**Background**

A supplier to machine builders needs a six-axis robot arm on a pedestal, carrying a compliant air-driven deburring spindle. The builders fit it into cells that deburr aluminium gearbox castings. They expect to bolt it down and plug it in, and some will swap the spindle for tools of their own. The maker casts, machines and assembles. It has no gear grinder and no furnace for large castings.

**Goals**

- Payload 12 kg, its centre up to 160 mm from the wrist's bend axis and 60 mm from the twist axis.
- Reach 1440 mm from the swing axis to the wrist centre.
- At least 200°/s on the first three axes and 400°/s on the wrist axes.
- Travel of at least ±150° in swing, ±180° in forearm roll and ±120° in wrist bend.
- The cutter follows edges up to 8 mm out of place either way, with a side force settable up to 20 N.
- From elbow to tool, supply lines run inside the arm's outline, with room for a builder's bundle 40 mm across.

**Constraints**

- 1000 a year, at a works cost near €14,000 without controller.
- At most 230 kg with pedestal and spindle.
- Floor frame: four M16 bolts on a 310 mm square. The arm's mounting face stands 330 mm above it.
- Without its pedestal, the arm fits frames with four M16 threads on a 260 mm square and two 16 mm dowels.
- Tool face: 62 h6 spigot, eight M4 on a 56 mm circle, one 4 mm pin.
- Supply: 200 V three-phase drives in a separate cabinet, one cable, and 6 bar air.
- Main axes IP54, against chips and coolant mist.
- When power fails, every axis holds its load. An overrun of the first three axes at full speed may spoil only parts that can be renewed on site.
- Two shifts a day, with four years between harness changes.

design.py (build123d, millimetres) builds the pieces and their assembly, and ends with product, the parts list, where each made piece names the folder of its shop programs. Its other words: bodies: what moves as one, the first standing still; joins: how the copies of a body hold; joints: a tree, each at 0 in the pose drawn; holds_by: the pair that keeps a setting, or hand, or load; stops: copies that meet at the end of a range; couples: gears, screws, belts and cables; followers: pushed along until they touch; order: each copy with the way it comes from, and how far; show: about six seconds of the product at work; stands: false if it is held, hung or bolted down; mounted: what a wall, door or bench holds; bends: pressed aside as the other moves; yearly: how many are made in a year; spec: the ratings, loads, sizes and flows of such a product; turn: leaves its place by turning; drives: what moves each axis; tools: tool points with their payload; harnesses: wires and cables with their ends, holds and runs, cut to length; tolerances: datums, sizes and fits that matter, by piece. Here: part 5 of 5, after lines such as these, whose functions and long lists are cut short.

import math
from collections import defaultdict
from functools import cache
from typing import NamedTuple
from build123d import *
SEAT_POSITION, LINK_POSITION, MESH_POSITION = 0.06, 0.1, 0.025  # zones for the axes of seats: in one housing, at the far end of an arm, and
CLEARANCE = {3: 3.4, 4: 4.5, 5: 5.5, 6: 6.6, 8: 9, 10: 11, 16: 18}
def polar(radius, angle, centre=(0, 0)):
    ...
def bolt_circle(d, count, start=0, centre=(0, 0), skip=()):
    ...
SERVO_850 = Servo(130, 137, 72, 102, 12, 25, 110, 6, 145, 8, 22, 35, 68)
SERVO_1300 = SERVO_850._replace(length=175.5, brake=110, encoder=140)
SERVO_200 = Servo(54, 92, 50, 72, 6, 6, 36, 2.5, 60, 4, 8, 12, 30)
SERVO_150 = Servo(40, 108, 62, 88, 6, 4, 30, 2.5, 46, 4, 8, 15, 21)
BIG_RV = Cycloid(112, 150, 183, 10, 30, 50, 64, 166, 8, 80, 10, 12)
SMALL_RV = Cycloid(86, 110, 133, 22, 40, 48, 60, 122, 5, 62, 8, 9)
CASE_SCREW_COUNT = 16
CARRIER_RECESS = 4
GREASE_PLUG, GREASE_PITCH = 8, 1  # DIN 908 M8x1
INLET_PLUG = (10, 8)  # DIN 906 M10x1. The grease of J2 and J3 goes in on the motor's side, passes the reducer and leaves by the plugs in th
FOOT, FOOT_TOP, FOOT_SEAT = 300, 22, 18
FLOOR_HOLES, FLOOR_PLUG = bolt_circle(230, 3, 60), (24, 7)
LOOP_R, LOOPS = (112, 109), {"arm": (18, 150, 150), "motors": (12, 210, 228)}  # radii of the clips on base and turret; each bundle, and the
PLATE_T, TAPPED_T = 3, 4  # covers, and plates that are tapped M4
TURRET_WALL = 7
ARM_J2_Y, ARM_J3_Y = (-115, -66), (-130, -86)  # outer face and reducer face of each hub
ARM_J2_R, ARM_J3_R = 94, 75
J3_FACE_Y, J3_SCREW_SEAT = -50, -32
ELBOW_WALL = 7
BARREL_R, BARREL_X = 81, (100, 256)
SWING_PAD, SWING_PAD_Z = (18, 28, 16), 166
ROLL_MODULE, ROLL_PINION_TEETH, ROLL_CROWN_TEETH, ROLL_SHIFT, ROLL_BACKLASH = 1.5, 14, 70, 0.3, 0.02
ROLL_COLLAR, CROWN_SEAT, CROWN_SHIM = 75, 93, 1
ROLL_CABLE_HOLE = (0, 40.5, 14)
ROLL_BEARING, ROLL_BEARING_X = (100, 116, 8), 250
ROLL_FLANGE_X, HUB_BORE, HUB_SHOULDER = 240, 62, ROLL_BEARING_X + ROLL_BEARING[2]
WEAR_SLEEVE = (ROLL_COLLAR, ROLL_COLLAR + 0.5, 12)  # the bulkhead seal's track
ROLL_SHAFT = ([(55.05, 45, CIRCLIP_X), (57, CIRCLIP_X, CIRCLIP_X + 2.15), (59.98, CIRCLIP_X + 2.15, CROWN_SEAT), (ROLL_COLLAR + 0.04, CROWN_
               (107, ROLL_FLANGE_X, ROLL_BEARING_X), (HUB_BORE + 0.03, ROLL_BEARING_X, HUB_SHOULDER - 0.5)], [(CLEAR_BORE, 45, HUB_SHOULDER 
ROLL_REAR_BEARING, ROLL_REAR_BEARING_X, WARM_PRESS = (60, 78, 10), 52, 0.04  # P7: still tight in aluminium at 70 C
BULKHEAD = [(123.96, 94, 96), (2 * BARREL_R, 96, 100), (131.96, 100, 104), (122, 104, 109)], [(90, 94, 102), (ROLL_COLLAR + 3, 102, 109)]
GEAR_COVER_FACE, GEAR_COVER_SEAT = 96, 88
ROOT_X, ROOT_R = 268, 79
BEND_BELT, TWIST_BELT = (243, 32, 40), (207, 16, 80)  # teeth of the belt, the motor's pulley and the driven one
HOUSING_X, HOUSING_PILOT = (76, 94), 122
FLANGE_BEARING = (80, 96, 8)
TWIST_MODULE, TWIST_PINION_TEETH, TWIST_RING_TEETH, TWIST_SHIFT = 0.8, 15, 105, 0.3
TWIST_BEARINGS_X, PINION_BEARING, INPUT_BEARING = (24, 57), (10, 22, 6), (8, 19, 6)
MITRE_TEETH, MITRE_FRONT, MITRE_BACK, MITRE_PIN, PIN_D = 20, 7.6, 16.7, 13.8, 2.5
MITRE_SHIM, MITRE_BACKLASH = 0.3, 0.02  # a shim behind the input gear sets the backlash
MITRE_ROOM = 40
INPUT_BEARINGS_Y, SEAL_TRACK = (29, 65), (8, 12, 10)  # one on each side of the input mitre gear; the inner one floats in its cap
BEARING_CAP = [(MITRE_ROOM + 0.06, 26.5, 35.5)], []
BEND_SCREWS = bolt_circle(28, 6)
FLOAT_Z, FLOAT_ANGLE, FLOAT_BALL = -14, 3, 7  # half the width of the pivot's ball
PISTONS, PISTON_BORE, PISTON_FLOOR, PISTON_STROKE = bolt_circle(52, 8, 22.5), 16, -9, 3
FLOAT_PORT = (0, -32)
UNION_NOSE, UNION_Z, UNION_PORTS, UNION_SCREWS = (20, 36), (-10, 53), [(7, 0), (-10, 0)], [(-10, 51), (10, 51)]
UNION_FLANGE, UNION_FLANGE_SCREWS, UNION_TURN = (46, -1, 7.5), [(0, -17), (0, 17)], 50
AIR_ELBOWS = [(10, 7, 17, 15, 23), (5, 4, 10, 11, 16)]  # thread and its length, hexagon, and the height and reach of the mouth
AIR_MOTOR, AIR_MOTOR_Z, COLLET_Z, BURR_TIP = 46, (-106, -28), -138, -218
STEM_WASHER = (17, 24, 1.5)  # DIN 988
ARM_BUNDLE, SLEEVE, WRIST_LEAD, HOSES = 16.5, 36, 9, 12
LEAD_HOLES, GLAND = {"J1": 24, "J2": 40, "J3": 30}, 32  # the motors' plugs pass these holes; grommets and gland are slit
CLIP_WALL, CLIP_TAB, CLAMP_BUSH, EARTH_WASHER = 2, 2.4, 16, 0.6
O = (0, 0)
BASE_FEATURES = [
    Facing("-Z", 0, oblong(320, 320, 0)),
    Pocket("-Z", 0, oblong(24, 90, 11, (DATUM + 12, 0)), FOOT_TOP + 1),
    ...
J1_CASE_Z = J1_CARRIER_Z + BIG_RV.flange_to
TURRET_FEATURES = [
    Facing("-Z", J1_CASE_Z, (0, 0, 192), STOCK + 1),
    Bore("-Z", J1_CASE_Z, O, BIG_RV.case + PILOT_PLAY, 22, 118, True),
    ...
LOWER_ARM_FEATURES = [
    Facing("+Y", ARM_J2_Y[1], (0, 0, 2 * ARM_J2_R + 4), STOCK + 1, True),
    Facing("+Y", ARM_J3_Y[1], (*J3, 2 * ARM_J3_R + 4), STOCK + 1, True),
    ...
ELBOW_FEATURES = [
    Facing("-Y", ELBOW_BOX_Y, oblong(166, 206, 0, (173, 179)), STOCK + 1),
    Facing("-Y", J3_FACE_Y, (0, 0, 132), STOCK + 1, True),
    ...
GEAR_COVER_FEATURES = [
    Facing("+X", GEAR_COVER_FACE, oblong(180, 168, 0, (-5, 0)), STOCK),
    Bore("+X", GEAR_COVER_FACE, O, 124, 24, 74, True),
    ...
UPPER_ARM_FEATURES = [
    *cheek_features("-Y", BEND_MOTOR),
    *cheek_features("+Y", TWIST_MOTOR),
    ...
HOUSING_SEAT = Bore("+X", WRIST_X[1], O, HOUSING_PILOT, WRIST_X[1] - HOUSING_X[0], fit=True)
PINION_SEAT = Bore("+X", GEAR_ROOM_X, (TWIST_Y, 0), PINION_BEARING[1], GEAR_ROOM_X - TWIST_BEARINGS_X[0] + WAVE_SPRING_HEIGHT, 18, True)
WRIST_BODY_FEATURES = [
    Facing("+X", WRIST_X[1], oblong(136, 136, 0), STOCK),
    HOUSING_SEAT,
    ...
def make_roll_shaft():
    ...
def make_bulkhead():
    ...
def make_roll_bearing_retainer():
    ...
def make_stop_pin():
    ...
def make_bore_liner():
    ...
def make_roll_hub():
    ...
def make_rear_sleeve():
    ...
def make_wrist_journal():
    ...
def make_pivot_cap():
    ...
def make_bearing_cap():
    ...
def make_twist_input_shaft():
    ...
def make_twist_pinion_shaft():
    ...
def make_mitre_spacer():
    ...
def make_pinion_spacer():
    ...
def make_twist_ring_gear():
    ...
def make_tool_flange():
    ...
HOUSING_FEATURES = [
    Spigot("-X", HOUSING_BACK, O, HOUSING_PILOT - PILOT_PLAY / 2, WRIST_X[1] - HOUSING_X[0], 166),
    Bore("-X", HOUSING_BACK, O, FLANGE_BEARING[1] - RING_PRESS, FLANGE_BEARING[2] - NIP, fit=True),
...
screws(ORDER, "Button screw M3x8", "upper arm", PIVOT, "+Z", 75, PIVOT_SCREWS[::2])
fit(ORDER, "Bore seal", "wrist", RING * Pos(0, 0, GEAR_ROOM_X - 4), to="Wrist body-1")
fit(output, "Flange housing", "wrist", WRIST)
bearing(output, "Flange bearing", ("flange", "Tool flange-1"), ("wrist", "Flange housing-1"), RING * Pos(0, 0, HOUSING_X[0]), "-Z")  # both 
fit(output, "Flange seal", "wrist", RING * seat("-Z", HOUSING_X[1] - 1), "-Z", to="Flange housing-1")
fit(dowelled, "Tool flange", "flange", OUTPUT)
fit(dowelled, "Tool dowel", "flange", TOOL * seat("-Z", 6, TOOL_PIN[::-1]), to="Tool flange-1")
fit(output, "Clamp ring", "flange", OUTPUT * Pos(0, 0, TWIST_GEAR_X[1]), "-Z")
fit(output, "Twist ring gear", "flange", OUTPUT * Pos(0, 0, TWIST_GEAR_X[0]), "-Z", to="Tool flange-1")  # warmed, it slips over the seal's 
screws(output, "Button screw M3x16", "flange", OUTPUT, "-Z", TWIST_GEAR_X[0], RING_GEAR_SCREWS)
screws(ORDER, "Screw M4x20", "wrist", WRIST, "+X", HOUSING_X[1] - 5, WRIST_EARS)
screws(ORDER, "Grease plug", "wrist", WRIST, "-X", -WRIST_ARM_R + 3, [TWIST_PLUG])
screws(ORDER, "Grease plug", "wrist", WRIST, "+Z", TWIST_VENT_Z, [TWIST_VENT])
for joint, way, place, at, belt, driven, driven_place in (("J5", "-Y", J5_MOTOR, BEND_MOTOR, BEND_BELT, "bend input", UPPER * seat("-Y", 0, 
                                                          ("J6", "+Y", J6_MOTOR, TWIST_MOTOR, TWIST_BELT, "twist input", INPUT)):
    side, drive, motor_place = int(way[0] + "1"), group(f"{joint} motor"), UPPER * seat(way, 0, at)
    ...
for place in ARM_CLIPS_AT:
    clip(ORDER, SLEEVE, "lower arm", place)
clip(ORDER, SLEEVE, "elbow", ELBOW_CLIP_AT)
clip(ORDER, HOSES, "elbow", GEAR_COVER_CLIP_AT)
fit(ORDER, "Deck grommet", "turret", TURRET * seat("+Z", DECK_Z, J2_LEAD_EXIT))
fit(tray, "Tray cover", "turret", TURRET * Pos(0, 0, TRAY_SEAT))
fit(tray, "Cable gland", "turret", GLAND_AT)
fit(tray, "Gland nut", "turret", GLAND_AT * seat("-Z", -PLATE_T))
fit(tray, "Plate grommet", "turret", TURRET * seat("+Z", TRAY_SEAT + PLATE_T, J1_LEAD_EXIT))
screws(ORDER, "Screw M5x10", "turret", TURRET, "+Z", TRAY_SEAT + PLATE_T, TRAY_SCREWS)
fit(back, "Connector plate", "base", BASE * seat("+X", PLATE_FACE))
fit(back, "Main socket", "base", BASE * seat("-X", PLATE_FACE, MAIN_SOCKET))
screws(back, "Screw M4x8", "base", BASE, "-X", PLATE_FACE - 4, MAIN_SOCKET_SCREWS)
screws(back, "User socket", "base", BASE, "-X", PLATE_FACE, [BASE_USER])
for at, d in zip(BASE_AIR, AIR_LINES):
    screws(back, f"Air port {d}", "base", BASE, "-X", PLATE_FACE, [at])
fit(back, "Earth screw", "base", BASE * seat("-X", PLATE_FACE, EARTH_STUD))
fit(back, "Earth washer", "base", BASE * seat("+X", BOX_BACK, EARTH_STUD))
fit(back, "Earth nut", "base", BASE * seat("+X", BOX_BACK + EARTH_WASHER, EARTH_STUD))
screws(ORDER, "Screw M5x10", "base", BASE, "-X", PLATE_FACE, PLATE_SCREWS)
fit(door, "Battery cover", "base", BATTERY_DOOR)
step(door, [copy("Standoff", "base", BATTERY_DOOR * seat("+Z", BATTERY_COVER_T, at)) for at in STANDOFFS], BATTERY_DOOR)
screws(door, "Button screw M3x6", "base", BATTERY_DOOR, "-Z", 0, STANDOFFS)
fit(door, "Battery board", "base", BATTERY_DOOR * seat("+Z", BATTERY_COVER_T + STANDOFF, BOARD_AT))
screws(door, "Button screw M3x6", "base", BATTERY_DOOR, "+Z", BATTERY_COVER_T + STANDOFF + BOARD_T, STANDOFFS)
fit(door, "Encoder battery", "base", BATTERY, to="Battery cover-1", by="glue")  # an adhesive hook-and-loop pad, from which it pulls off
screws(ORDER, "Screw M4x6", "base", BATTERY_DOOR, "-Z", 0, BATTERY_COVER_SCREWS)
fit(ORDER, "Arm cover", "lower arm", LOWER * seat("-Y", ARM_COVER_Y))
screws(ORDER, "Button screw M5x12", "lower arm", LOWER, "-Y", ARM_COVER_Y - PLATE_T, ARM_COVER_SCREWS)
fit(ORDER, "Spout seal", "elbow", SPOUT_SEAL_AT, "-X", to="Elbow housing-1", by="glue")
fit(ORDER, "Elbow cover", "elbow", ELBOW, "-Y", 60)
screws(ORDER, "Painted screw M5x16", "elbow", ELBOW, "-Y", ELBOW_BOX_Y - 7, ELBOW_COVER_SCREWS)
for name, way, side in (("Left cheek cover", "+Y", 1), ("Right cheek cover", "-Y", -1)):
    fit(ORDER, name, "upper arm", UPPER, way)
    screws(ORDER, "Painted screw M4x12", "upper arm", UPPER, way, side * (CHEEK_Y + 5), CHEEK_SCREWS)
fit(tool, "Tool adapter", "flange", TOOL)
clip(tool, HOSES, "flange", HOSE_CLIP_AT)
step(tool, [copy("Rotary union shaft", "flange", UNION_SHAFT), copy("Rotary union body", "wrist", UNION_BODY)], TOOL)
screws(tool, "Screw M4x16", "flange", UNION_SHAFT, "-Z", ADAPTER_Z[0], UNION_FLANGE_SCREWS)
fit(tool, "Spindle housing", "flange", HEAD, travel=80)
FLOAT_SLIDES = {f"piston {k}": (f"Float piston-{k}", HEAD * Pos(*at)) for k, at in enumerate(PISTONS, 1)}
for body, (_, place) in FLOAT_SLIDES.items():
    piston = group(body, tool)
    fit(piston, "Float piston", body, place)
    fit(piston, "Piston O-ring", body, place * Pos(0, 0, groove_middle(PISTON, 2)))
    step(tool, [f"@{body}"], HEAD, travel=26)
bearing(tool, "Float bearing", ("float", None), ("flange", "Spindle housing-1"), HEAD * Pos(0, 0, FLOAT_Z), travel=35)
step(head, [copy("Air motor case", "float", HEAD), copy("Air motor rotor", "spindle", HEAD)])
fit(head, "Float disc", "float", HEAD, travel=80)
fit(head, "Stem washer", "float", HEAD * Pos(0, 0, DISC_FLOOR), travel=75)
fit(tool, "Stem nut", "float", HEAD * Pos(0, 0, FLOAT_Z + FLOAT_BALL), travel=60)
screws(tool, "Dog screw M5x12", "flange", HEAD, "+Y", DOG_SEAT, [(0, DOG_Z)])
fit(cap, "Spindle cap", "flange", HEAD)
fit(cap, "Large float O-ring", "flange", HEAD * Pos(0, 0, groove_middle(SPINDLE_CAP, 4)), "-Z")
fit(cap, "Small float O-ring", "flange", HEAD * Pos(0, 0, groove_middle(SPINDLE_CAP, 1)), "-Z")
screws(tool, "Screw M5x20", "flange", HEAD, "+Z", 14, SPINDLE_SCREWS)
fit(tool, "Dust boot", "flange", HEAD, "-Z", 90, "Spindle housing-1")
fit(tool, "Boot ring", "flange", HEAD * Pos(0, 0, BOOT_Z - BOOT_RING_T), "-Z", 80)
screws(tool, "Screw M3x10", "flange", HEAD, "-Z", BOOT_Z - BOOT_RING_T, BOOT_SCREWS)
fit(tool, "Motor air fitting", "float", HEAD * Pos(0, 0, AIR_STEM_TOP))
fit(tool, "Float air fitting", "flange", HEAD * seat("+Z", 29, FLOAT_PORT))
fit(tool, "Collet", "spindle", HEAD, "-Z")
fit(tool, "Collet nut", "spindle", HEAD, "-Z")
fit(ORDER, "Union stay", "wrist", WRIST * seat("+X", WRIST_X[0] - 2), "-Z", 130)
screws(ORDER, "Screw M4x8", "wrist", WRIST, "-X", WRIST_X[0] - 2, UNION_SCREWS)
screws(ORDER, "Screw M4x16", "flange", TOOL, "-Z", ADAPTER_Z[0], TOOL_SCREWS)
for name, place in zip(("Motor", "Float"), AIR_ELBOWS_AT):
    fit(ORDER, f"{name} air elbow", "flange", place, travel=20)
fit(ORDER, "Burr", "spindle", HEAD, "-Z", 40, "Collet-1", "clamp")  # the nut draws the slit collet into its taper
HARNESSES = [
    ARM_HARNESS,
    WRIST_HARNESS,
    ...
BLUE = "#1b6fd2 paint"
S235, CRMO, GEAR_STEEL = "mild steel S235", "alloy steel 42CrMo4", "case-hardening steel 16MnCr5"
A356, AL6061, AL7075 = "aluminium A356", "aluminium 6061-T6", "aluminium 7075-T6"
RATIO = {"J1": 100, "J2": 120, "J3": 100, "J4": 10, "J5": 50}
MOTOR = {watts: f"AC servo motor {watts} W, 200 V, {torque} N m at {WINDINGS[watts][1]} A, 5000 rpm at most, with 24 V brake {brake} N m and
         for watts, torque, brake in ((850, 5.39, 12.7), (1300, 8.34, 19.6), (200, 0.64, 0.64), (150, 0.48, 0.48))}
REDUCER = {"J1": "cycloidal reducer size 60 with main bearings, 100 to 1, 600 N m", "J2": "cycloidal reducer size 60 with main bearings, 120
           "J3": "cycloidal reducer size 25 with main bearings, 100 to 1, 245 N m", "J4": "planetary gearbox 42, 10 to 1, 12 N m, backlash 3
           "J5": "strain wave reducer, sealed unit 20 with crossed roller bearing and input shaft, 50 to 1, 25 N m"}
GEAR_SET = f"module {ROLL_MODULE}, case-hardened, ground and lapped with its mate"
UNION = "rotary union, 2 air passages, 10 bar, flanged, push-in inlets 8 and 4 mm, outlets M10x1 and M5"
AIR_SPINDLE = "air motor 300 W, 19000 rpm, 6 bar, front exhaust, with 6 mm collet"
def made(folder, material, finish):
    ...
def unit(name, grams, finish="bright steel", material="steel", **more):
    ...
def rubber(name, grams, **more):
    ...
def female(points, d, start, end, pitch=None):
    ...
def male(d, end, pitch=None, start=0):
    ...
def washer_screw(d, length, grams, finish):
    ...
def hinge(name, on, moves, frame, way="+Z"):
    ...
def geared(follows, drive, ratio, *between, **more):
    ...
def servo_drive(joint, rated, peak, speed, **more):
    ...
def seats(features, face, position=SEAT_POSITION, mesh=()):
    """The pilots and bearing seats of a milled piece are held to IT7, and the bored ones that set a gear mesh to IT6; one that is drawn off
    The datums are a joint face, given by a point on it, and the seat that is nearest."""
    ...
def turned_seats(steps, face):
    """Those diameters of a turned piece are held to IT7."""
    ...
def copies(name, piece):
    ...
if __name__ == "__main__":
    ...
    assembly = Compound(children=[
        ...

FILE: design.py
        *copies("Arm cover", make_arm_cover()),  # Arm cover
        *copies("Motor plate", make_motor_plate()),  # Motor plate
        *copies("Clamp ring", make_clamp_ring()),  # Clamp ring
        *copies("Union stay", make_union_stay()),  # Union stay
        *copies("Backlash shim", make_backlash_shim()),  # Backlash shim
        *copies("Seal guard", make_seal_guard()),  # Seal guard
        *copies("Boot ring", make_boot_ring()),  # Boot ring
        *copies("Spout seal", make_spout_seal()),  # Spout seal
        *copies("Bulkhead", make_bulkhead()),  # Bulkhead
        *copies("Roll bearing retainer", make_roll_bearing_retainer()),  # Roll bearing retainer
        *copies("Flange housing", make_flange_housing()),  # Flange housing
        *copies("Pivot cap", make_pivot_cap()),  # Pivot cap
        *copies("Bearing cap", make_bearing_cap()),  # Bearing cap
        *copies("Tool adapter", make_tool_adapter()),  # Tool adapter
        *copies("Spindle housing", make_spindle_housing()),  # Spindle housing
        *copies("Spindle cap", make_spindle_cap()),  # Spindle cap
        *copies("Roll shaft", make_roll_shaft()),  # Roll shaft
        *copies("Roll hub", make_roll_hub()),  # Roll hub
        *copies("Rear sleeve", make_rear_sleeve()),  # Rear sleeve
        *copies("Stop pin", make_stop_pin()),  # Stop pin
        *copies("Wrist journal", make_wrist_journal()),  # Wrist journal
        *copies("Twist input shaft", make_twist_input_shaft()),  # Twist input shaft
        *copies("Tool flange", make_tool_flange()),  # Tool flange
        *copies("Twist pinion shaft", make_twist_pinion_shaft()),  # Twist pinion shaft
        *copies("Twist ring gear", make_twist_ring_gear()),  # Twist ring gear
        *copies("Mitre spacer", make_mitre_spacer()),  # Mitre spacer
        *copies("Pinion spacer", make_pinion_spacer()),  # Pinion spacer
        *copies("Float disc", make_float_disc()),  # Float disc
        *copies("Float piston", make_float_piston()),  # Float piston
        *copies("Bore liner", make_bore_liner()),  # Bore liner
        *copies("Loop guide", make_loop_guide()),  # Loop guide
        *copies("Battery board", make_battery_board()),  # Battery board
        *copies("J1 reducer case", make_reducer_case(BIG_RV, CLEARANCE[8])),  # J1 reducer case
        *copies("J1 reducer carrier", make_reducer_carrier(BIG_RV)),  # J1 reducer carrier
        *copies("J1 reducer input gear", make_input_gear(INPUT_GEARS["J1"][0])),  # J1 reducer input gear
        *copies("J2 reducer case", make_reducer_case(BIG_RV, 8)),  # J2 reducer case
        *copies("J2 reducer carrier", make_reducer_carrier(BIG_RV)),  # J2 reducer carrier
        *copies("J2 reducer input gear", make_input_gear(INPUT_GEARS["J2"][0])),  # J2 reducer input gear
        *copies("J3 reducer case", make_reducer_case(SMALL_RV, 5)),  # J3 reducer case
        *copies("J3 reducer carrier", make_reducer_carrier(SMALL_RV)),  # J3 reducer carrier
        *copies("J3 reducer input gear", make_input_gear(INPUT_GEARS["J3"][0])),  # J3 reducer input gear
        *copies("Motor 850 W stator", make_motor_stator(SERVO_850)),  # Motor 850 W stator
        *copies("Motor 850 W rotor", make_motor_rotor(SERVO_850)),  # Motor 850 W rotor
        *copies("Motor 850 W brake", make_motor_brake(SERVO_850)),  # Motor 850 W brake
        *copies("Motor 850 W encoder", make_motor_encoder(SERVO_850)),  # Motor 850 W encoder
        *copies("Motor 1300 W stator", make_motor_stator(SERVO_1300)),  # Motor 1300 W stator
        *copies("Motor 1300 W rotor", make_motor_rotor(SERVO_1300)),  # Motor 1300 W rotor
        *copies("Motor 1300 W brake", make_motor_brake(SERVO_1300)),  # Motor 1300 W brake
        *copies("Motor 1300 W encoder", make_motor_encoder(SERVO_1300)),  # Motor 1300 W encoder
        *copies("Motor 200 W stator", make_motor_stator(SERVO_200)),  # Motor 200 W stator
        *copies("Motor 200 W rotor", make_motor_rotor(SERVO_200)),  # Motor 200 W rotor
        *copies("Motor 200 W brake", make_motor_brake(SERVO_200)),  # Motor 200 W brake
        *copies("Motor 200 W encoder", make_motor_encoder(SERVO_200)),  # Motor 200 W encoder
        *copies("Motor 150 W stator", make_motor_stator(SERVO_150)),  # Motor 150 W stator
        *copies("Motor 150 W rotor", make_motor_rotor(SERVO_150)),  # Motor 150 W rotor
        *copies("Motor 150 W brake", make_motor_brake(SERVO_150)),  # Motor 150 W brake
        *copies("Motor 150 W encoder", make_motor_encoder(SERVO_150)),  # Motor 150 W encoder
        *copies("J4 gearbox housing", make_gearbox_housing()),  # J4 gearbox housing
        *copies("J4 gearbox output", make_gearbox_output()),  # J4 gearbox output
        *copies("J4 gearbox sun", make_gearbox_sun()),  # J4 gearbox sun
        *copies("Crown gear", make_crown_gear()),  # Crown gear
        *copies("Roll pinion", make_roll_pinion()),  # Roll pinion
        *copies("J5 reducer housing", make_bend_reducer_housing()),  # J5 reducer housing
        *copies("J5 reducer flexspline", make_bend_reducer_flexspline()),  # J5 reducer flexspline
        *copies("J5 reducer wave generator", make_bend_reducer_wave_generator()),  # J5 reducer wave generator
        *copies("Roll bearing inner ring", make_inner_ring(*ROLL_BEARING)),  # Roll bearing inner ring
        *copies("Roll bearing outer ring", make_outer_ring(*ROLL_BEARING)),  # Roll bearing outer ring
        *copies("Roll rear bearing inner ring", make_inner_ring(*ROLL_REAR_BEARING)),  # Roll rear bearing inner ring
        *copies("Roll rear bearing outer ring", make_outer_ring(*ROLL_REAR_BEARING)),  # Roll rear bearing outer ring
        *copies("Flange bearing inner ring", make_inner_ring(*FLANGE_BEARING)),  # Flange bearing inner ring
        *copies("Flange bearing outer ring", make_outer_ring(*FLANGE_BEARING)),  # Flange bearing outer ring
        *copies("Pivot bearing inner ring", make_inner_ring(30, 42, 7)),  # Pivot bearing inner ring
        *copies("Pivot bearing outer ring", make_outer_ring(30, 42, 7)),  # Pivot bearing outer ring
        *copies("Input bearing inner ring", make_inner_ring(*INPUT_BEARING)),  # Input bearing inner ring
        *copies("Input bearing outer ring", make_outer_ring(*INPUT_BEARING)),  # Input bearing outer ring
        *copies("Pinion bearing inner ring", make_inner_ring(*PINION_BEARING)),  # Pinion bearing inner ring
        *copies("Pinion bearing outer ring", make_outer_ring(*PINION_BEARING)),  # Pinion bearing outer ring
        *copies("Float bearing inner ring", make_spherical_bearing(True)),  # Float bearing inner ring
        *copies("Float bearing outer ring", make_spherical_bearing(False)),  # Float bearing outer ring
        *copies("Roll front seal", make_lip_seal(105, 118, 5)),  # Roll front seal
        *copies("Bulkhead seal", make_lip_seal(ROLL_COLLAR, 90, 8)),  # Bulkhead seal
        *copies("Wear sleeve", make_ring(*WEAR_SLEEVE)),  # Wear sleeve
        *copies("Bore seal", make_lip_seal(60, 70, 4)),  # Bore seal
        *copies("Flange seal", make_lip_seal(100, 110, 6)),  # Flange seal
        *copies("Input seal", make_lip_seal(SEAL_TRACK[1], INPUT_BEARING[1], 5)),  # Input seal
        *copies("Input seal track", make_pin(SEAL_TRACK[1], SEAL_TRACK[2], SEAL_TRACK[0])),  # Input seal track
        *copies("Swing seal", make_v_ring()),  # Swing seal
        *copies("Pivot seal", make_pivot_seal()),  # Pivot seal
        *copies("Lead gasket", make_ring(*J4_GASKET)),  # Lead gasket
        *copies("Large case O-ring", make_o_ring(146.8, 2)),  # Large case O-ring
        *copies("Small case O-ring", make_o_ring(106.8, 2)),  # Small case O-ring
        *copies("Motor O-ring", make_o_ring(106.8, 2)),  # Motor O-ring
        *copies("Large float O-ring", make_o_ring(68.8, 2)),  # Large float O-ring
        *copies("Small float O-ring", make_o_ring(28.8, 2)),  # Small float O-ring
        *copies("Piston O-ring", make_o_ring(13.5, 1.5)),  # Piston O-ring
        *copies("Dust boot", make_dust_boot()),  # Dust boot
        *copies("Floor plug", make_pin(FLOOR_PLUG[0] + 0.3, FLOOR_PLUG[1])),  # Floor plug
        *copies("Cable bush", make_ring(WRIST_LEAD, ROLL_CABLE_HOLE[2] + 0.4, ROLL_BEARING_X - ROLL_FLANGE_X)),  # Cable bush
        *copies("Wall grommet", make_grommet(7.5, LEAD_HOLES["J3"], ELBOW_WALL)),  # Wall grommet
        *copies("Deck grommet", make_grommet(9, LEAD_HOLES["J2"], TURRET_WALL)),  # Deck grommet
        *copies("Plate grommet", make_grommet(7.5, LEAD_HOLES["J1"], PLATE_T)),  # Plate grommet
        *copies("Cable gland", make_gland()),  # Cable gland
        *copies("Gland nut", make_nut(GLAND, SLEEVE, 5)),  # Gland nut
        *copies("Clamp bush", make_ring(ARM_BUNDLE, SLEEVE + 0.6, CLAMP_BUSH)),  # Clamp bush
        *copies("Rotary union body", make_union_body()),  # Rotary union body
        *copies("Rotary union shaft", make_union_shaft()),  # Rotary union shaft
        *copies("Swing pad", make_ring(SWING_PAD[0] - 0.4, *SWING_PAD[1:])),  # Swing pad
        *copies("Stop pad J2", make_stop_pad("J2")),  # Stop pad J2
        *copies("Stop pad J3", make_stop_pad("J3")),  # Stop pad J3
        *copies("Mitre gear", make_mitre_gear()),  # Mitre gear
        *copies("Pulley 16 teeth", make_pulley(16)),  # Pulley 16 teeth
        *copies("Pulley 32 teeth", make_pulley(32)),  # Pulley 32 teeth
        *copies("Pulley 40 teeth", make_pulley(40)),  # Pulley 40 teeth
        *copies("Pulley 80 teeth", make_pulley(80)),  # Pulley 80 teeth
        *copies("J5 belt", make_belt(*BEND_BELT)),  # J5 belt
        *copies("J6 belt", make_belt(*TWIST_BELT)),  # J6 belt
        *copies("Mitre shim", make_ring(8.1, 11, MITRE_SHIM)),  # Mitre shim
        *copies("Wave spring", make_wave_spring()),  # Wave spring
        *copies("Circlip", make_circlip()),  # Circlip
        *copies("Spring pin", make_pin(PIN_D, 14, 1.5)),  # Spring pin
        *copies("Foot dowel", make_pin(16, 30)),  # Foot dowel
        *copies("Tool dowel", make_pin(4, 12)),  # Tool dowel
        *copies("Crown dowel", make_pin(3, 12)),  # Crown dowel
        *copies("Roll dowel", make_pin(6, 30)),  # Roll dowel
        *copies("Grease plug", make_grease_plug()),  # Grease plug
        *copies("Inlet plug", make_inlet_plug()),  # Inlet plug
        *copies("Grease fitting", make_push_in_fitting(10, 7, 17, 22)),  # Grease fitting
        *copies("Grease outlet", make_air_port(8)),  # Grease outlet
        *copies("Blanking plug", make_blanking_plug()),  # Blanking plug
        *copies("Eye bolt", make_eye_bolt()),  # Eye bolt
        *copies("P-clip 18", make_p_clip(LOOPS["arm"][0])),  # P-clip 18
        *copies("P-clip 36", make_p_clip(SLEEVE)),  # P-clip 36
        *copies("P-clip 9", make_p_clip(WRIST_LEAD)),  # P-clip 9
        *copies("P-clip 12", make_p_clip(HOSES)),  # P-clip 12
        *copies("Main socket", make_main_socket()),  # Main socket
        *copies("User socket", make_user_socket()),  # User socket
        *copies("Air port 8", make_air_port(8)),  # Air port 8
        *copies("Air port 4", make_air_port(4)),  # Air port 4
        *copies("Earth screw", make_cap_screw(5, 12)),  # Earth screw
        *copies("Earth washer", make_ring(5.3, 10, EARTH_WASHER)),  # Earth washer
        *copies("Earth nut", make_nut(5, 8, 4.7)),  # Earth nut
        *copies("Standoff", make_nut(3, 5.5, STANDOFF)),  # Standoff
        *copies("Encoder battery", make_battery()),  # Encoder battery
        *copies("Air motor case", make_air_motor_case()),  # Air motor case
        *copies("Air motor rotor", make_air_motor_rotor()),  # Air motor rotor
        *copies("Dog screw M5x12", make_button_screw(5, 12)),  # Dog screw M5x12
        *copies("Collet", make_collet()),  # Collet
        *copies("Collet nut", make_collet_nut()),  # Collet nut
        *copies("Stem nut", make_nut(16, 20, 8)),  # Stem nut
        *copies("Stem washer", make_ring(*STEM_WASHER)),  # Stem washer
        *copies("Burr", make_burr()),  # Burr
        *copies("Motor air fitting", make_push_in_fitting(10, 7, 17, 22)),  # Motor air fitting
        *copies("Float air fitting", make_push_in_fitting(5, 4, 10, 17)),  # Float air fitting
        *copies("Motor air elbow", make_air_elbow(*AIR_ELBOWS[0])),  # Motor air elbow
        *copies("Float air elbow", make_air_elbow(*AIR_ELBOWS[1])),  # Float air elbow
        *copies("Button screw M3x6", make_button_screw(3, 6)),  # Button screw M3x6
        *copies("Button screw M3x8", make_button_screw(3, 8)),  # Button screw M3x8
        *copies("Button screw M3x16", make_button_screw(3, 16)),  # Button screw M3x16
        *copies("Button screw M5x12", make_button_screw(5, 12)),  # Button screw M5x12
        *copies("Flanged screw M4x8", make_button_screw(4, 8, True)),  # Flanged screw M4x8
        *copies("Flanged screw M4x10", make_button_screw(4, 10, True)),  # Flanged screw M4x10
        *copies("Flanged screw M5x10", make_button_screw(5, 10, True)),  # Flanged screw M5x10
        *copies("Painted screw M4x12", make_cap_screw(4, 12)),  # Painted screw M4x12
        *copies("Painted screw M5x16", make_cap_screw(5, 16)),  # Painted screw M5x16
        *copies("Painted screw M5x50", make_washer_screw(5, 50)),  # Painted screw M5x50
        *copies("Painted screw M8x55", make_washer_screw(8, 55)),  # Painted screw M8x55
        *copies("Washer screw M8x30", make_washer_screw(8, 30)),  # Washer screw M8x30
        *copies("Screw M3x10", make_cap_screw(3, 10)),  # Screw M3x10
        *copies("Screw M3x20", make_cap_screw(3, 20)),  # Screw M3x20
        *copies("Screw M4x6", make_cap_screw(4, 6)),  # Screw M4x6
        *copies("Screw M4x8", make_cap_screw(4, 8)),  # Screw M4x8
        *copies("Screw M4x10", make_cap_screw(4, 10)),  # Screw M4x10
        *copies("Screw M4x16", make_cap_screw(4, 16)),  # Screw M4x16
        *copies("Screw M4x20", make_cap_screw(4, 20)),  # Screw M4x20
        *copies("Screw M5x10", make_cap_screw(5, 10)),  # Screw M5x10
        *copies("Screw M5x16", make_cap_screw(5, 16)),  # Screw M5x16
        *copies("Screw M5x20", make_cap_screw(5, 20)),  # Screw M5x20
        *copies("Screw M6x30", make_cap_screw(6, 30)),  # Screw M6x30
        *copies("Screw M6x40", make_cap_screw(6, 40)),  # Screw M6x40
        *copies("Screw M6x90", make_cap_screw(6, 90)),  # Screw M6x90
        *copies("Screw M6x95", make_cap_screw(6, 95)),  # Screw M6x95
        *copies("Screw M8x25", make_cap_screw(8, 25)),  # Screw M8x25
        *copies("Screw M8x35", make_cap_screw(8, 35)),  # Screw M8x35
        *copies("Screw M10x30", make_cap_screw(10, 30)),  # Screw M10x30
        *copies("Screw M16x35", make_cap_screw(16, 35)),  # Screw M16x35
    ])

product = {
    "name": "Six-axis robot arm with deburring spindle",
    "yearly": 1000,
    "pieces": {
        "Pedestal foot": made("pedestal_foot", S235, "black paint"),
        "Pedestal column": made("pedestal_column", S235, "black paint"),
        "Pedestal top": made("pedestal_top", S235, "black paint"),
        "Base": made("base", "ductile iron", BLUE),
        "Turret": made("turret", "ductile iron", BLUE),
        "Lower arm": made("lower_arm", A356, BLUE),
        "Elbow housing": made("elbow_housing", A356, BLUE),
        "Elbow cover": made("elbow_cover", A356, BLUE),
        "Gear cover": made("gear_cover", A356, BLUE),
        "Upper arm": made("upper_arm", A356, BLUE),
        "Left cheek cover": made("left_cheek_cover", A356, BLUE),
        "Right cheek cover": made("right_cheek_cover", A356, BLUE),
        "Wrist body": made("wrist_body", A356, BLUE),
        "Connector plate": made("connector_plate", S235, BLUE),
        "Battery cover": made("battery_cover", S235, BLUE),
        "Tray cover": made("tray_cover", S235, BLUE),
        "Arm cover": made("arm_cover", "aluminium 5052-H32", BLUE),
        "Motor plate": made("motor_plate", S235, "zinc steel"),
        "Clamp ring": made("clamp_ring", S235, "bright steel"),
        "Union stay": made("union_stay", S235, "zinc steel"),
        "Backlash shim": made("backlash_shim", "stainless steel 304", "stainless steel"),
        "Seal guard": made("seal_guard", "aluminium 5052-H32", BLUE),
        "Boot ring": made("boot_ring", "stainless steel 304", "stainless steel"),
        "Spout seal": made("spout_seal", "foam", "black rubber"),
        "Bulkhead": made("bulkhead", AL6061, BLUE),
        "Roll bearing retainer": made("roll_bearing_retainer", AL6061, BLUE),
        "Flange housing": made("flange_housing", AL6061, BLUE),
        "Pivot cap": made("pivot_cap", AL6061, "aluminium"),
        "Bearing cap": made("bearing_cap", AL6061, "aluminium"),
        "Tool adapter": made("tool_adapter", AL6061, "aluminium"),
        "Spindle housing": made("spindle_housing", AL6061, "aluminium"),
        "Spindle cap": made("spindle_cap", AL6061, "aluminium"),
        "Roll shaft": made("roll_shaft", AL7075, "aluminium"),
        "Roll hub": made("roll_hub", CRMO, "bright steel"),
        "Rear sleeve": made("rear_sleeve", CRMO, "bright steel"),
        "Stop pin": made("stop_pin", CRMO, "zinc steel"),
        "Wrist journal": made("wrist_journal", CRMO, "bright steel"),
        "Twist input shaft": made("twist_input_shaft", CRMO, "bright steel"),
        "Tool flange": made("tool_flange", CRMO, "bright steel"),
        "Twist pinion shaft": made("twist_pinion_shaft", GEAR_STEEL, "bright steel"),
        "Twist ring gear": made("twist_ring_gear", GEAR_STEEL, "bright steel"),
        "Mitre spacer": made("mitre_spacer", "free-cutting steel 11SMnPb30", "bright steel"),
        "Pinion spacer": made("pinion_spacer", "free-cutting steel 11SMnPb30", "bright steel"),
        "Float disc": made("float_disc", "stainless steel 303", "stainless steel"),
        "Float piston": made("float_piston", "brass C360", "brass"),
        "Bore liner": made("bore_liner", "acetal (POM)", "black plastic"),
        "Loop guide": made("loop_guide", "PP", "white plastic"),
        "Battery board": made("battery_board", "FR4", "green plastic"),
        "J1 reducer case": unit(REDUCER["J1"], 3900, "#174f9e paint"),
        "J1 reducer carrier": unit(REDUCER["J1"], 4800, threads=female(bolt_circle(BIG_RV.carrier_screws, BIG_RV.carrier_count), BIG_RV.carrier_screw, 0, 18)),
        "J1 reducer input gear": unit(REDUCER["J1"], 170),
        "J2 reducer case": unit(REDUCER["J2"], 3900, "#174f9e paint", threads=female(bolt_circle(BIG_RV.case_screws, CASE_SCREW_COUNT), 8, BIG_RV.flange_to, BIG_RV.flange_from)),
        "J2 reducer carrier": unit(REDUCER["J2"], 4800, threads=female(bolt_circle(BIG_RV.carrier_screws, BIG_RV.carrier_count), BIG_RV.carrier_screw, 0, 18)),
        "J2 reducer input gear": unit(REDUCER["J2"], 260),
        "J3 reducer case": unit(REDUCER["J3"], 1500, "#174f9e paint", threads=female(bolt_circle(SMALL_RV.case_screws, CASE_SCREW_COUNT), 5, SMALL_RV.flange_to, SMALL_RV.flange_from)),
        "J3 reducer carrier": unit(REDUCER["J3"], 2150, threads=female(bolt_circle(SMALL_RV.carrier_screws, SMALL_RV.carrier_count), SMALL_RV.carrier_screw, 0, 18)),
        "J3 reducer input gear": unit(REDUCER["J3"], 270),
        "Motor 850 W stator": unit(MOTOR[850], 3300, "black paint"),
        "Motor 850 W rotor": unit(MOTOR[850], 1500, threads=female([O], 6, -SERVO_850.shaft_length, 18 - SERVO_850.shaft_length)),
        "Motor 850 W brake": unit(MOTOR[850], 1450, "black paint"),
        "Motor 850 W encoder": unit(MOTOR[850], 250, "black paint"),
        "Motor 1300 W stator": unit(MOTOR[1300], 4900, "black paint"),
        "Motor 1300 W rotor": unit(MOTOR[1300], 2400, threads=female([O], 6, -SERVO_1300.shaft_length, 18 - SERVO_1300.shaft_length)),
        "Motor 1300 W brake": unit(MOTOR[1300], 1450, "black paint"),
        "Motor 1300 W encoder": unit(MOTOR[1300], 250, "black paint"),
        "Motor 200 W stator": unit(MOTOR[200], 560, "black paint"),
        "Motor 200 W rotor": unit(MOTOR[200], 250),
        "Motor 200 W brake": unit(MOTOR[200], 300, "black paint"),
        "Motor 200 W encoder": unit(MOTOR[200], 90, "black paint"),
        "Motor 150 W stator": unit(MOTOR[150], 380, "black paint"),
        "Motor 150 W rotor": unit(MOTOR[150], 160, threads=female([O], 4, -SERVO_150.shaft_length, 10 - SERVO_150.shaft_length)),
        "Motor 150 W brake": unit(MOTOR[150], 200, "black paint"),
        "Motor 150 W encoder": unit(MOTOR[150], 60, "black paint"),
        "J4 gearbox housing": unit(REDUCER["J4"], 210, "black paint"),
        "J4 gearbox output": unit(REDUCER["J4"], 85, threads=female([O], 5, -36.7, -25)),
        "J4 gearbox sun": unit(REDUCER["J4"], 5),
        "Crown gear": unit(f"face gear, {ROLL_CROWN_TEETH} teeth, {GEAR_SET}", 560),
        "Roll pinion": unit(f"splined pinion, {ROLL_PINION_TEETH} teeth, {GEAR_SET}", 28),
        "J5 reducer housing": unit(REDUCER["J5"], 560),
        "J5 reducer flexspline": unit(REDUCER["J5"], 270, threads=female(BEND_SCREWS, 5, -BEND_DEPTH, 11 - BEND_DEPTH)),
        "J5 reducer wave generator": unit(REDUCER["J5"], 110, threads=female([O], 4, 15, 5)),
        "Roll bearing inner ring": unit("crossed roller bearing 100 x 116 x 8, sealed on both sides, greased for life, 23.9 kN", 75),
        "Roll bearing outer ring": unit("crossed roller bearing 100 x 116 x 8, sealed on both sides, greased for life, 23.9 kN", 85),
        "Roll rear bearing inner ring": unit("ball bearing 6812 C3, 60 x 78 x 10, 11.4 kN", 46),
        "Roll rear bearing outer ring": unit("ball bearing 6812 C3, 60 x 78 x 10, 11.4 kN", 58),
        "Flange bearing inner ring": unit("crossed roller bearing 80 x 96 x 8, 19.1 kN, radial clearance 20 to 30 um", 52),
        "Flange bearing outer ring": unit("crossed roller bearing 80 x 96 x 8, 19.1 kN, radial clearance 20 to 30 um", 58),
        "Pivot bearing inner ring": unit("sealed ball bearing 6806-2RS C3, 30 x 42 x 7, 4.5 kN", 11),
        "Pivot bearing outer ring": unit("sealed ball bearing 6806-2RS C3, 30 x 42 x 7, 4.5 kN", 15),
        "Input bearing inner ring": unit("sealed ball bearing 698-2RS, 8 x 19 x 6", 2.5),
        "Input bearing outer ring": unit("sealed ball bearing 698-2RS, 8 x 19 x 6", 4.7),
        "Pinion bearing inner ring": unit("ball bearing 6900, 10 x 22 x 6", 3.4),
        "Pinion bearing outer ring": unit("ball bearing 6900, 10 x 22 x 6", 6.2),
        "Float bearing inner ring": unit("spherical plain bearing GE 17, PTFE-lined and sealed, 17 x 30 x 14", 18),
        "Float bearing outer ring": unit("spherical plain bearing GE 17, PTFE-lined and sealed, 17 x 30 x 14", 22),
        "Roll front seal": rubber("rotary shaft seal 105 x 118 x 5, NBR", 14),
        "Bulkhead seal": rubber("rotary shaft seal 75 x 90 x 8, NBR", 25),
        "Wear sleeve": unit("shaft wear sleeve for a lip seal, 75 x 12, wall 0.25", 6, "stainless steel", "stainless steel"),
        "Bore seal": rubber("rotary shaft seal 60 x 70 x 4, NBR", 6),
        "Flange seal": rubber("rotary shaft seal 100 x 110 x 6, NBR", 12),
        "Input seal": rubber("rotary shaft seal 12 x 19 x 5, NBR", 2),
        "Input seal track": unit("hardened and ground sleeve IR 8 x 12 x 10", 4.8),
        "Swing seal": rubber("V-ring seal VL-275, NBR", 38),
        "Pivot seal": rubber("V-ring seal VA-60, NBR", 7),
        "Lead gasket": rubber("rubber washer 25 x 34 x 6, NBR", 3),
        "Large case O-ring": rubber("O-ring 146 x 2, NBR", 1.8),
        "Small case O-ring": rubber("O-ring 106 x 2, NBR", 1.3),
        "Motor O-ring": rubber("O-ring 106 x 2, NBR", 1.3),
        "Large float O-ring": rubber("O-ring 68 x 2, NBR", 0.9),
        "Small float O-ring": rubber("O-ring 28 x 2, NBR", 0.4),
        "Piston O-ring": rubber("O-ring 13 x 1.5, NBR", 0.1),
        "Dust boot": rubber("dust boot 68 to 46, NBR", 10),
        "Floor plug": rubber("end cover seal 24 x 7, NBR", 4),
        "Cable bush": rubber("slit cable bush 9 x 14 x 10", 2),
        "Wall grommet": rubber("slit grommet, bore 7.5, hole 30, wall 7", 11),
        "Deck grommet": rubber("slit grommet, bore 9, hole 40, wall 7", 20),
        "Plate grommet": rubber("slit grommet, bore 7.5, hole 24, wall 3", 5),
        "Cable gland": unit("split cable gland M32x1.5 with an insert for 16.5 mm, IP65", 22, "black plastic", "PA6", threads=male(GLAND, -10, 1.5)),
        "Gland nut": unit("split lock nut M32x1.5", 3, "black plastic", "PA6", threads=female([O], GLAND, 0, 5, 1.5)),
        "Clamp bush": rubber("slit clamp insert 16.5 x 36 x 16", 15),
        "Rotary union body": unit(UNION, 75, "aluminium", "aluminium"),
        "Rotary union shaft": unit(UNION, 100, "grey steel", "aluminium", threads=[
            *female(UNION_FLANGE_SCREWS, 4, *UNION_FLANGE[1:]), *female(UNION_PORTS[:1], 10, UNION_Z[0], UNION_Z[0] + 9, 1), *female(UNION_PORTS[1:], 5, UNION_Z[0], UNION_Z[0] + 6)]),
        "Swing pad": unit("buffer bush 18 x 28 x 16, urethane 95 Shore A", 7, "black rubber", "urethane rubber"),
        "Stop pad J2": unit("stop pad 29 x 22 x 40 with two bevelled edges, urethane 75 Shore D on a steel back", 35, BLUE, "urethane rubber"),
        "Stop pad J3": unit("stop pad 29 x 22 x 27.5, urethane 75 Shore D on a 12 mm steel back", 67, BLUE, "urethane rubber"),
        "Mitre gear": unit("mitre gear, module 1, 20 teeth, bore 8, case-hardened, lapped in pairs", 11),
        "Pulley 16 teeth": unit("timing pulley HTD 3M, 16 teeth, 9 mm belt, D bore 8", 8),
        "Pulley 32 teeth": unit("timing pulley HTD 3M, 32 teeth, 9 mm belt, D bore 8", 19, "aluminium", "aluminium 7075"),
        "Pulley 40 teeth": unit("timing pulley HTD 3M, 40 teeth, 9 mm belt, D bore 8", 31, "aluminium", "aluminium 7075"),
        "Pulley 80 teeth": unit("timing pulley HTD 3M, 80 teeth, 9 mm belt, D bore 8", 105, "aluminium", "aluminium 7075"),
        "J5 belt": rubber("timing belt HTD 3M, 9 wide, endless, 729 long, 243 teeth", 16, flexible=True),
        "J6 belt": rubber("timing belt HTD 3M, 9 wide, endless, 621 long, 207 teeth", 14, flexible=True),
        "Mitre shim": unit("shim ring 8 x 11 x 0.3, chosen on assembly", 0.1),
        "Wave spring": unit("wave spring washer 17 x 21.7 x 0.3, three waves, 2.6 high when free, 45 N at 1.6", 0.4, "blackened steel", "spring steel", flexible=True),
        "Circlip": unit("shaft circlip DIN 471 60 x 2, groove 57 x 2.15", 13, "blackened steel", "spring steel", flexible=True),
        "Spring pin": unit("spring pin ISO 8752 2.5 x 14", 0.4, "blackened steel"),
        "Foot dowel": {"bought": "ISO2338 16x30"},
        "Tool dowel": {"bought": "ISO2338 4x12"},
        "Crown dowel": {"bought": "ISO2338 3x12"},
        "Roll dowel": {"bought": "ISO2338 6x30"},
        "Grease plug": unit("screw plug DIN 908 M8x1", 5, BLUE, threads=male(GREASE_PLUG, -8, GREASE_PITCH)),
        "Inlet plug": unit("taper screw plug DIN 906 M10x1", 4, BLUE, threads=male(INLET_PLUG[0], -INLET_PLUG[1], GREASE_PITCH)),
        "Grease fitting": unit("push-in fitting M10x1, 8 mm tube, for grease", 18, "nickel", "brass", threads=male(10, -7, 1)),
        "Grease outlet": unit("bulkhead push-in union for 8 mm tube, M16x1, for grease", 40, "nickel", "brass", threads=male(16, -10, 1)),
        "Blanking plug": unit("blanking plug for 8 mm push-in fittings", 1, "black plastic", "PA6"),
        "Eye bolt": unit("eye bolt DIN 580 M10", 110, BLUE, threads=male(10, -17)),
        "P-clip 18": unit("P-clip 18 mm, rubber-lined steel, M5", 15, "zinc steel"),
        "P-clip 36": unit("P-clip 36 mm, rubber-lined steel, M5", 26, "zinc steel"),
        "P-clip 9": unit("P-clip 9 mm, rubber-lined steel, M5", 6, "zinc steel"),
        "P-clip 12": unit("P-clip 12 mm, rubber-lined steel, M5", 8, "zinc steel"),
        "Main socket": unit("modular panel socket for the controller cable, 66 crimp contacts (12 of them for 40 A) and an earthed frame, 500 V", 260, "grey paint", "aluminium"),
        "User socket": unit("circular panel socket, 6 poles, M20x1", 25, "black plastic", "PA6", threads=male(20, -16, 1)),
        "Air port 8": unit("bulkhead push-in union for 8 mm tube, M16x1", 40, "nickel", "brass", threads=male(16, -10, 1)),
        "Air port 4": unit("bulkhead push-in union for 4 mm tube, M12x1", 20, "nickel", "brass", threads=male(12, -10, 1)),
        "Earth screw": {"bought": "ISO4762 M5x12"},
        "Earth washer": unit("toothed lock washer DIN 6798 A5.3", 0.3, "zinc steel"),
        "Earth nut": {"bought": "ISO4032 M5"},
        "Standoff": unit("hexagon standoff M3 x 10, tapped through", 1.6, "brass", "brass", threads=female([O], 3, 0, STANDOFF)),
        "Encoder battery": unit("lithium thionyl chloride pack 3.6 V 2.4 Ah, primary, with fuse, lead and hook-and-loop pad", 22, "white plastic", "plastic"),
        "Air motor case": unit(AIR_SPINDLE, 520, "stainless steel", threads=[*male(16, STEM_THREAD[0], 1, STEM_THREAD[1]), *female([O], 10, AIR_STEM_TOP, AIR_STEM_TOP - 9, 1)]),
        "Air motor rotor": unit(AIR_SPINDLE, 240, threads=male(14, COLLET_Z + 4, 0.75, COLLET_Z + 16)),
        "Dog screw M5x12": {"bought": "ISO7380 M5x12"},
        "Collet": unit("spring collet ER11, 6 mm", 5, material="spring steel"),
        "Collet nut": unit("collet nut ER11, M14x0.75", 28, "blackened steel", threads=female([O], 14, COLLET_Z + 16, COLLET_Z + 2, 0.75)),
        "Stem nut": unit("lock nut M16x1", 9, threads=female([O], 16, 0, 8, 1)),
        "Stem washer": unit("support washer DIN 988 17 x 24 x 1.5", 2.7),
        "Burr": unit("taper burr, carbide head on a 6 mm steel shank, 110 long", 22, "grey steel"),
        "Motor air fitting": unit("push-in fitting M10x1, 8 mm tube", 18, "nickel", "brass", threads=male(10, -7, 1)),
        "Float air fitting": unit("push-in fitting M5, 4 mm tube", 5, "nickel", "brass", threads=male(5, -4)),
        "Motor air elbow": unit("push-in swivel elbow fitting M10x1, 8 mm tube", 30, "nickel", "brass", threads=male(10, -7, 1)),
        "Float air elbow": unit("push-in swivel elbow fitting M5, 4 mm tube", 8, "nickel", "brass", threads=male(5, -4)),
        "Button screw M3x6": {"bought": "ISO7380 M3x6"},
        "Button screw M3x8": {"bought": "ISO7380 M3x8"},
        "Button screw M3x16": {"bought": "ISO7380 M3x16"},
        "Button screw M5x12": {"bought": "ISO7380 M5x12", "finish": BLUE},
        "Flanged screw M4x8": unit("flanged button screw ISO 7380-2 M4 x 8, with thread lock", 1.4, threads=male(4, -8)),
        "Flanged screw M4x10": unit("flanged button screw ISO 7380-2 M4 x 10, with thread lock", 1.6, threads=male(4, -10)),
        "Flanged screw M5x10": unit("flanged button screw ISO 7380-2 M5 x 10, with thread lock", 2.7, threads=male(5, -10)),
        "Painted screw M4x12": {"bought": "ISO4762 M4x12", "finish": BLUE},
        "Painted screw M5x16": {"bought": "ISO4762 M5x16", "finish": BLUE},
        "Painted screw M5x50": washer_screw(5, 50, 9, BLUE),
        "Painted screw M8x55": washer_screw(8, 55, 27, BLUE),
        "Washer screw M8x30": washer_screw(8, 30, 18, "blackened steel"),
        "Screw M3x10": {"bought": "ISO4762 M3x10", "finish": "blackened steel"},
        "Screw M3x20": {"bought": "ISO4762 M3x20", "finish": "blackened steel"},
        "Screw M4x6": {"bought": "ISO4762 M4x6", "finish": "blackened steel"},
        "Screw M4x8": {"bought": "ISO4762 M4x8", "finish": "blackened steel"},
        "Screw M4x10": {"bought": "ISO4762 M4x10", "finish": "blackened steel"},
        "Screw M4x16": {"bought": "ISO4762 M4x16", "finish": "blackened steel"},
        "Screw M4x20": {"bought": "ISO4762 M4x20", "finish": "blackened steel"},
        "Screw M5x10": {"bought": "ISO4762 M5x10", "finish": "blackened steel"},
        "Screw M5x16": {"bought": "ISO4762 M5x16", "finish": "blackened steel"},
        "Screw M5x20": {"bought": "ISO4762 M5x20", "finish": "blackened steel"},
        "Screw M6x30": {"bought": "ISO4762 M6x30", "finish": "blackened steel"},
        "Screw M6x40": {"bought": "ISO4762 M6x40", "finish": "blackened steel"},
        "Screw M6x90": {"bought": "ISO4762 M6x90", "finish": "blackened steel"},
        "Screw M6x95": {"bought": "ISO4762 M6x95", "finish": "blackened steel"},
        "Screw M8x25": {"bought": "ISO4762 M8x25", "finish": "blackened steel"},
        "Screw M8x35": {"bought": "ISO4762 M8x35", "finish": "blackened steel"},
        "Screw M10x30": {"bought": "ISO4762 M10x30", "finish": "blackened steel"},
        "Screw M16x35": {"bought": "ISO4762 M16x35", "finish": "blackened steel"},
    },

    "bodies": dict(BODIES),
    "joins": JOINS,
    "joints": [
        hinge("J1", "base", "turret", J1_REDUCER),
        hinge("J2", "turret", "lower arm", LOWER, "+Y"),
        hinge("J3", "lower arm", "elbow", ELBOW, "+Y"),
        hinge("J4", "elbow", "upper arm", BARREL * Pos(ROLL_BEARING_X, 0, 0), "+X"),
        hinge("J5", "upper arm", "wrist", WRIST, "+Y"),
        hinge("J6", "wrist", "flange", WRIST * Pos(HOUSING_X[0], 0, 0), "+X"),
        hinge("J1 rotor", "turret", "J1 rotor", J1_MOTOR),
        hinge("J2 rotor", "turret", "J2 rotor", J2_MOTOR),
        hinge("J3 rotor", "elbow", "J3 rotor", J3_MOTOR),
        hinge("roll pinion", "elbow", "roll pinion", GEARBOX),
        hinge("J4 rotor", "elbow", "J4 rotor", J4_MOTOR),
        hinge("bend input", "upper arm", "bend input", J5_REDUCER, "-Z"),
        hinge("J5 rotor", "upper arm", "J5 rotor", J5_MOTOR),
        hinge("twist pinion", "wrist", "twist pinion", PINION),
        # its pulley lies on J5, so J5 alone also turns the J6 motor; the couples leave that share out
        hinge("twist input", "wrist", "twist input", INPUT),
        hinge("J6 rotor", "upper arm", "J6 rotor", J6_MOTOR, "-Z"),
        {"name": "float", "type": "ball", "on": "flange", "moves": "float", "at": point(HEAD, 0, 0, FLOAT_Z), "axis": toward(HEAD),
         "range": {"tilt": [-FLOAT_ANGLE, FLOAT_ANGLE], "lean": [-FLOAT_ANGLE, FLOAT_ANGLE], "turn": [-0.8, 0.8]}, "holds_by": "load"},
        *({"name": name, "type": "slide", "on": "flange", "moves": name, "at": point(place), "axis": toward(place), "range": [0, PISTON_STROKE], "holds_by": "load"}
          for name, (_, place) in FLOAT_SLIDES.items()),
        hinge("spindle", "float", "spindle", HEAD),
    ],
    # The ranges of J1 to J6 are the controller's, which brakes before their ends. The hard stops of J1 to J3 lie within two degrees beyond.
    "stops": [{"joint": name, "at": at, "between": [piston, stop]} for name, (piston, _) in FLOAT_SLIDES.items() for at, stop in ((0, "Spindle housing-1"), (PISTON_STROKE, "Spindle cap-1"))],
    "followers": [{"joint": name, "between": [piston, "Float disc-1"], "toward": -1} for name, (piston, _) in FLOAT_SLIDES.items()],
    "bends": [["Dust boot-1", "Air motor case-1"]],
    "couples": [
        geared("J1 rotor", "J1", RATIO["J1"], "J1 reducer input gear-1", "J1 reducer carrier-1", unit=True),
        # the input gear meshes with the planets of the fixed carrier, and these turn the case
        geared("J2 rotor", "J2", -RATIO["J2"], "J2 reducer input gear-1", "J2 reducer case-1", unit=True),
        geared("J3 rotor", "J3", RATIO["J3"], "J3 reducer input gear-1", "J3 reducer carrier-1", unit=True),
        geared("roll pinion", "J4", -ROLL_CROWN_TEETH / ROLL_PINION_TEETH, "Roll pinion-1", "Crown gear-1"),
        geared("J4 rotor", "roll pinion", RATIO["J4"], "J4 gearbox sun-1", "J4 gearbox output-1", unit=True),
        geared("bend input", "J5", -RATIO["J5"], "J5 reducer wave generator-1", "J5 reducer flexspline-1", unit=True),
        {"follows": "J5 rotor", "drive": "bend input", "between": ["Pulley 32 teeth-1", "Pulley 40 teeth-1"], "belt": "J5 belt-1"},
        geared("twist pinion", "J6", -TWIST_RING_TEETH / TWIST_PINION_TEETH, "Twist pinion shaft-1", "Twist ring gear-1"),
        geared("twist input", "twist pinion", -1, "Mitre gear-2", "Mitre gear-1"),
        {"follows": "J6 rotor", "drive": "twist input", "between": ["Pulley 16 teeth-1", "Pulley 80 teeth-1"], "belt": "J6 belt-1"},
    ],
    "drives": [
        servo_drive("J1", 430, 1100, 260), servo_drive("J2", 600, 1500, 230), servo_drive("J3", 245, 612, 260),
        servo_drive("J4", 28, 56, 470), servo_drive("J5", 22, 56, 470), servo_drive("J6", 11, 25, 700, **{"with": "J5"}),
        {"joint": "spindle", "by": ["Air motor case-1", "Air motor rotor-1"], "rated": 0.15, "peak": 0.3, "speed": 19000 * 6},
    ],
    "tools": [{"on": "Tool flange-1", "at": point(TOOL), "payload_kg": 12}],
    "tolerances": {
        "Base": seats(BASE_FEATURES, (FOOT / 2 - 5, 0, 0)),
        "Turret": seats(TURRET_FEATURES, (*polar(BIG_RV.case_screws / 2, 180 / CASE_SCREW_COUNT), J1_CASE_Z)),
        "Lower arm": seats(LOWER_ARM_FEATURES, (ARM_J2_R - 4, ARM_J2_Y[1], 0), LINK_POSITION),
        "Elbow housing": seats(ELBOW_FEATURES, (SMALL_RV.carrier / 2 - 3, J3_FACE_Y + CARRIER_RECESS, 0)),
        "Gear cover": seats(GEAR_COVER_FEATURES, (GEAR_COVER_FACE, BARREL_R - 8, 0)),
        "Upper arm": seats(UPPER_ARM_FEATURES, (ROOT_X, ROOT_R - 8, 0), LINK_POSITION),
        "Wrist body": seats(WRIST_BODY_FEATURES, (HOUSING_X[0], 0, FLANGE_BEARING[1] / 2), mesh=(HOUSING_SEAT, PINION_SEAT)),
        "Flange housing": seats(HOUSING_FEATURES, (HOUSING_X[0] + FLANGE_BEARING[2], 0, FLANGE_BEARING[1] / 2 - 1), mesh=HOUSING_FEATURES[:2]),
        "Bulkhead": turned_seats(BULKHEAD[0][:3:2], (BARREL_R - 8, 0, BARREL_X[0])),
        "Roll shaft": turned_seats([ROLL_SHAFT[0][k] for k in (0, 2, 3, 6)], (ROLL_BEARING[0] / 2 + 1, 0, ROLL_BEARING_X)),
        "Bearing cap": turned_seats(BEARING_CAP[0], (MITRE_ROOM / 2 - 4, 0, BEARING_CAP[0][0][2])),
    },
    "harnesses": HARNESSES,
    "order": ORDER,
    "show": [
        {"move": {"J1": -30, "J2": 18, "J3": 14, "J5": -32, "spindle": 1440}, "seconds": 1.2},
        {"move": {"J1": 20, "J2": 22, "J3": 8, "J5": -30, "J6": 50, "spindle": 4320}, "seconds": 1.5},
        {"move": {"J1": 15, "J2": 40, "J3": -18, "J5": -22, "J6": 100, "spindle": 6480}, "seconds": 1.1},
        {"move": {"J1": -5, "J2": 34, "J3": -4, "J4": 70, "J5": -15, "J6": 20, "spindle": 8640}, "seconds": 1.2},
        {"move": {"J1": 0, "J2": 0, "J3": 0, "J4": 0, "J5": 0, "J6": 0, "spindle": 10080}, "seconds": 1.3},
    ],
    "stands": False,
    "mounted": ["Pedestal foot-1"],  # by four M16 bolts, which belong to the cell's floor frame
    # IP54 is the rating of the main axes: a V-ring shuts J1, and each lead passes a gland, a grommet or a gasket
    "spec": {"grams": 203000, "volts": 200, "watts": 1500, "ip": 54,
             "flows": [{"of": "air", "bar": 4, "in": point(HEAD, *FLOAT_PORT, 44), "out": point(HEAD, *FLOAT_PORT, 4.5), "bore": 2}]},
}
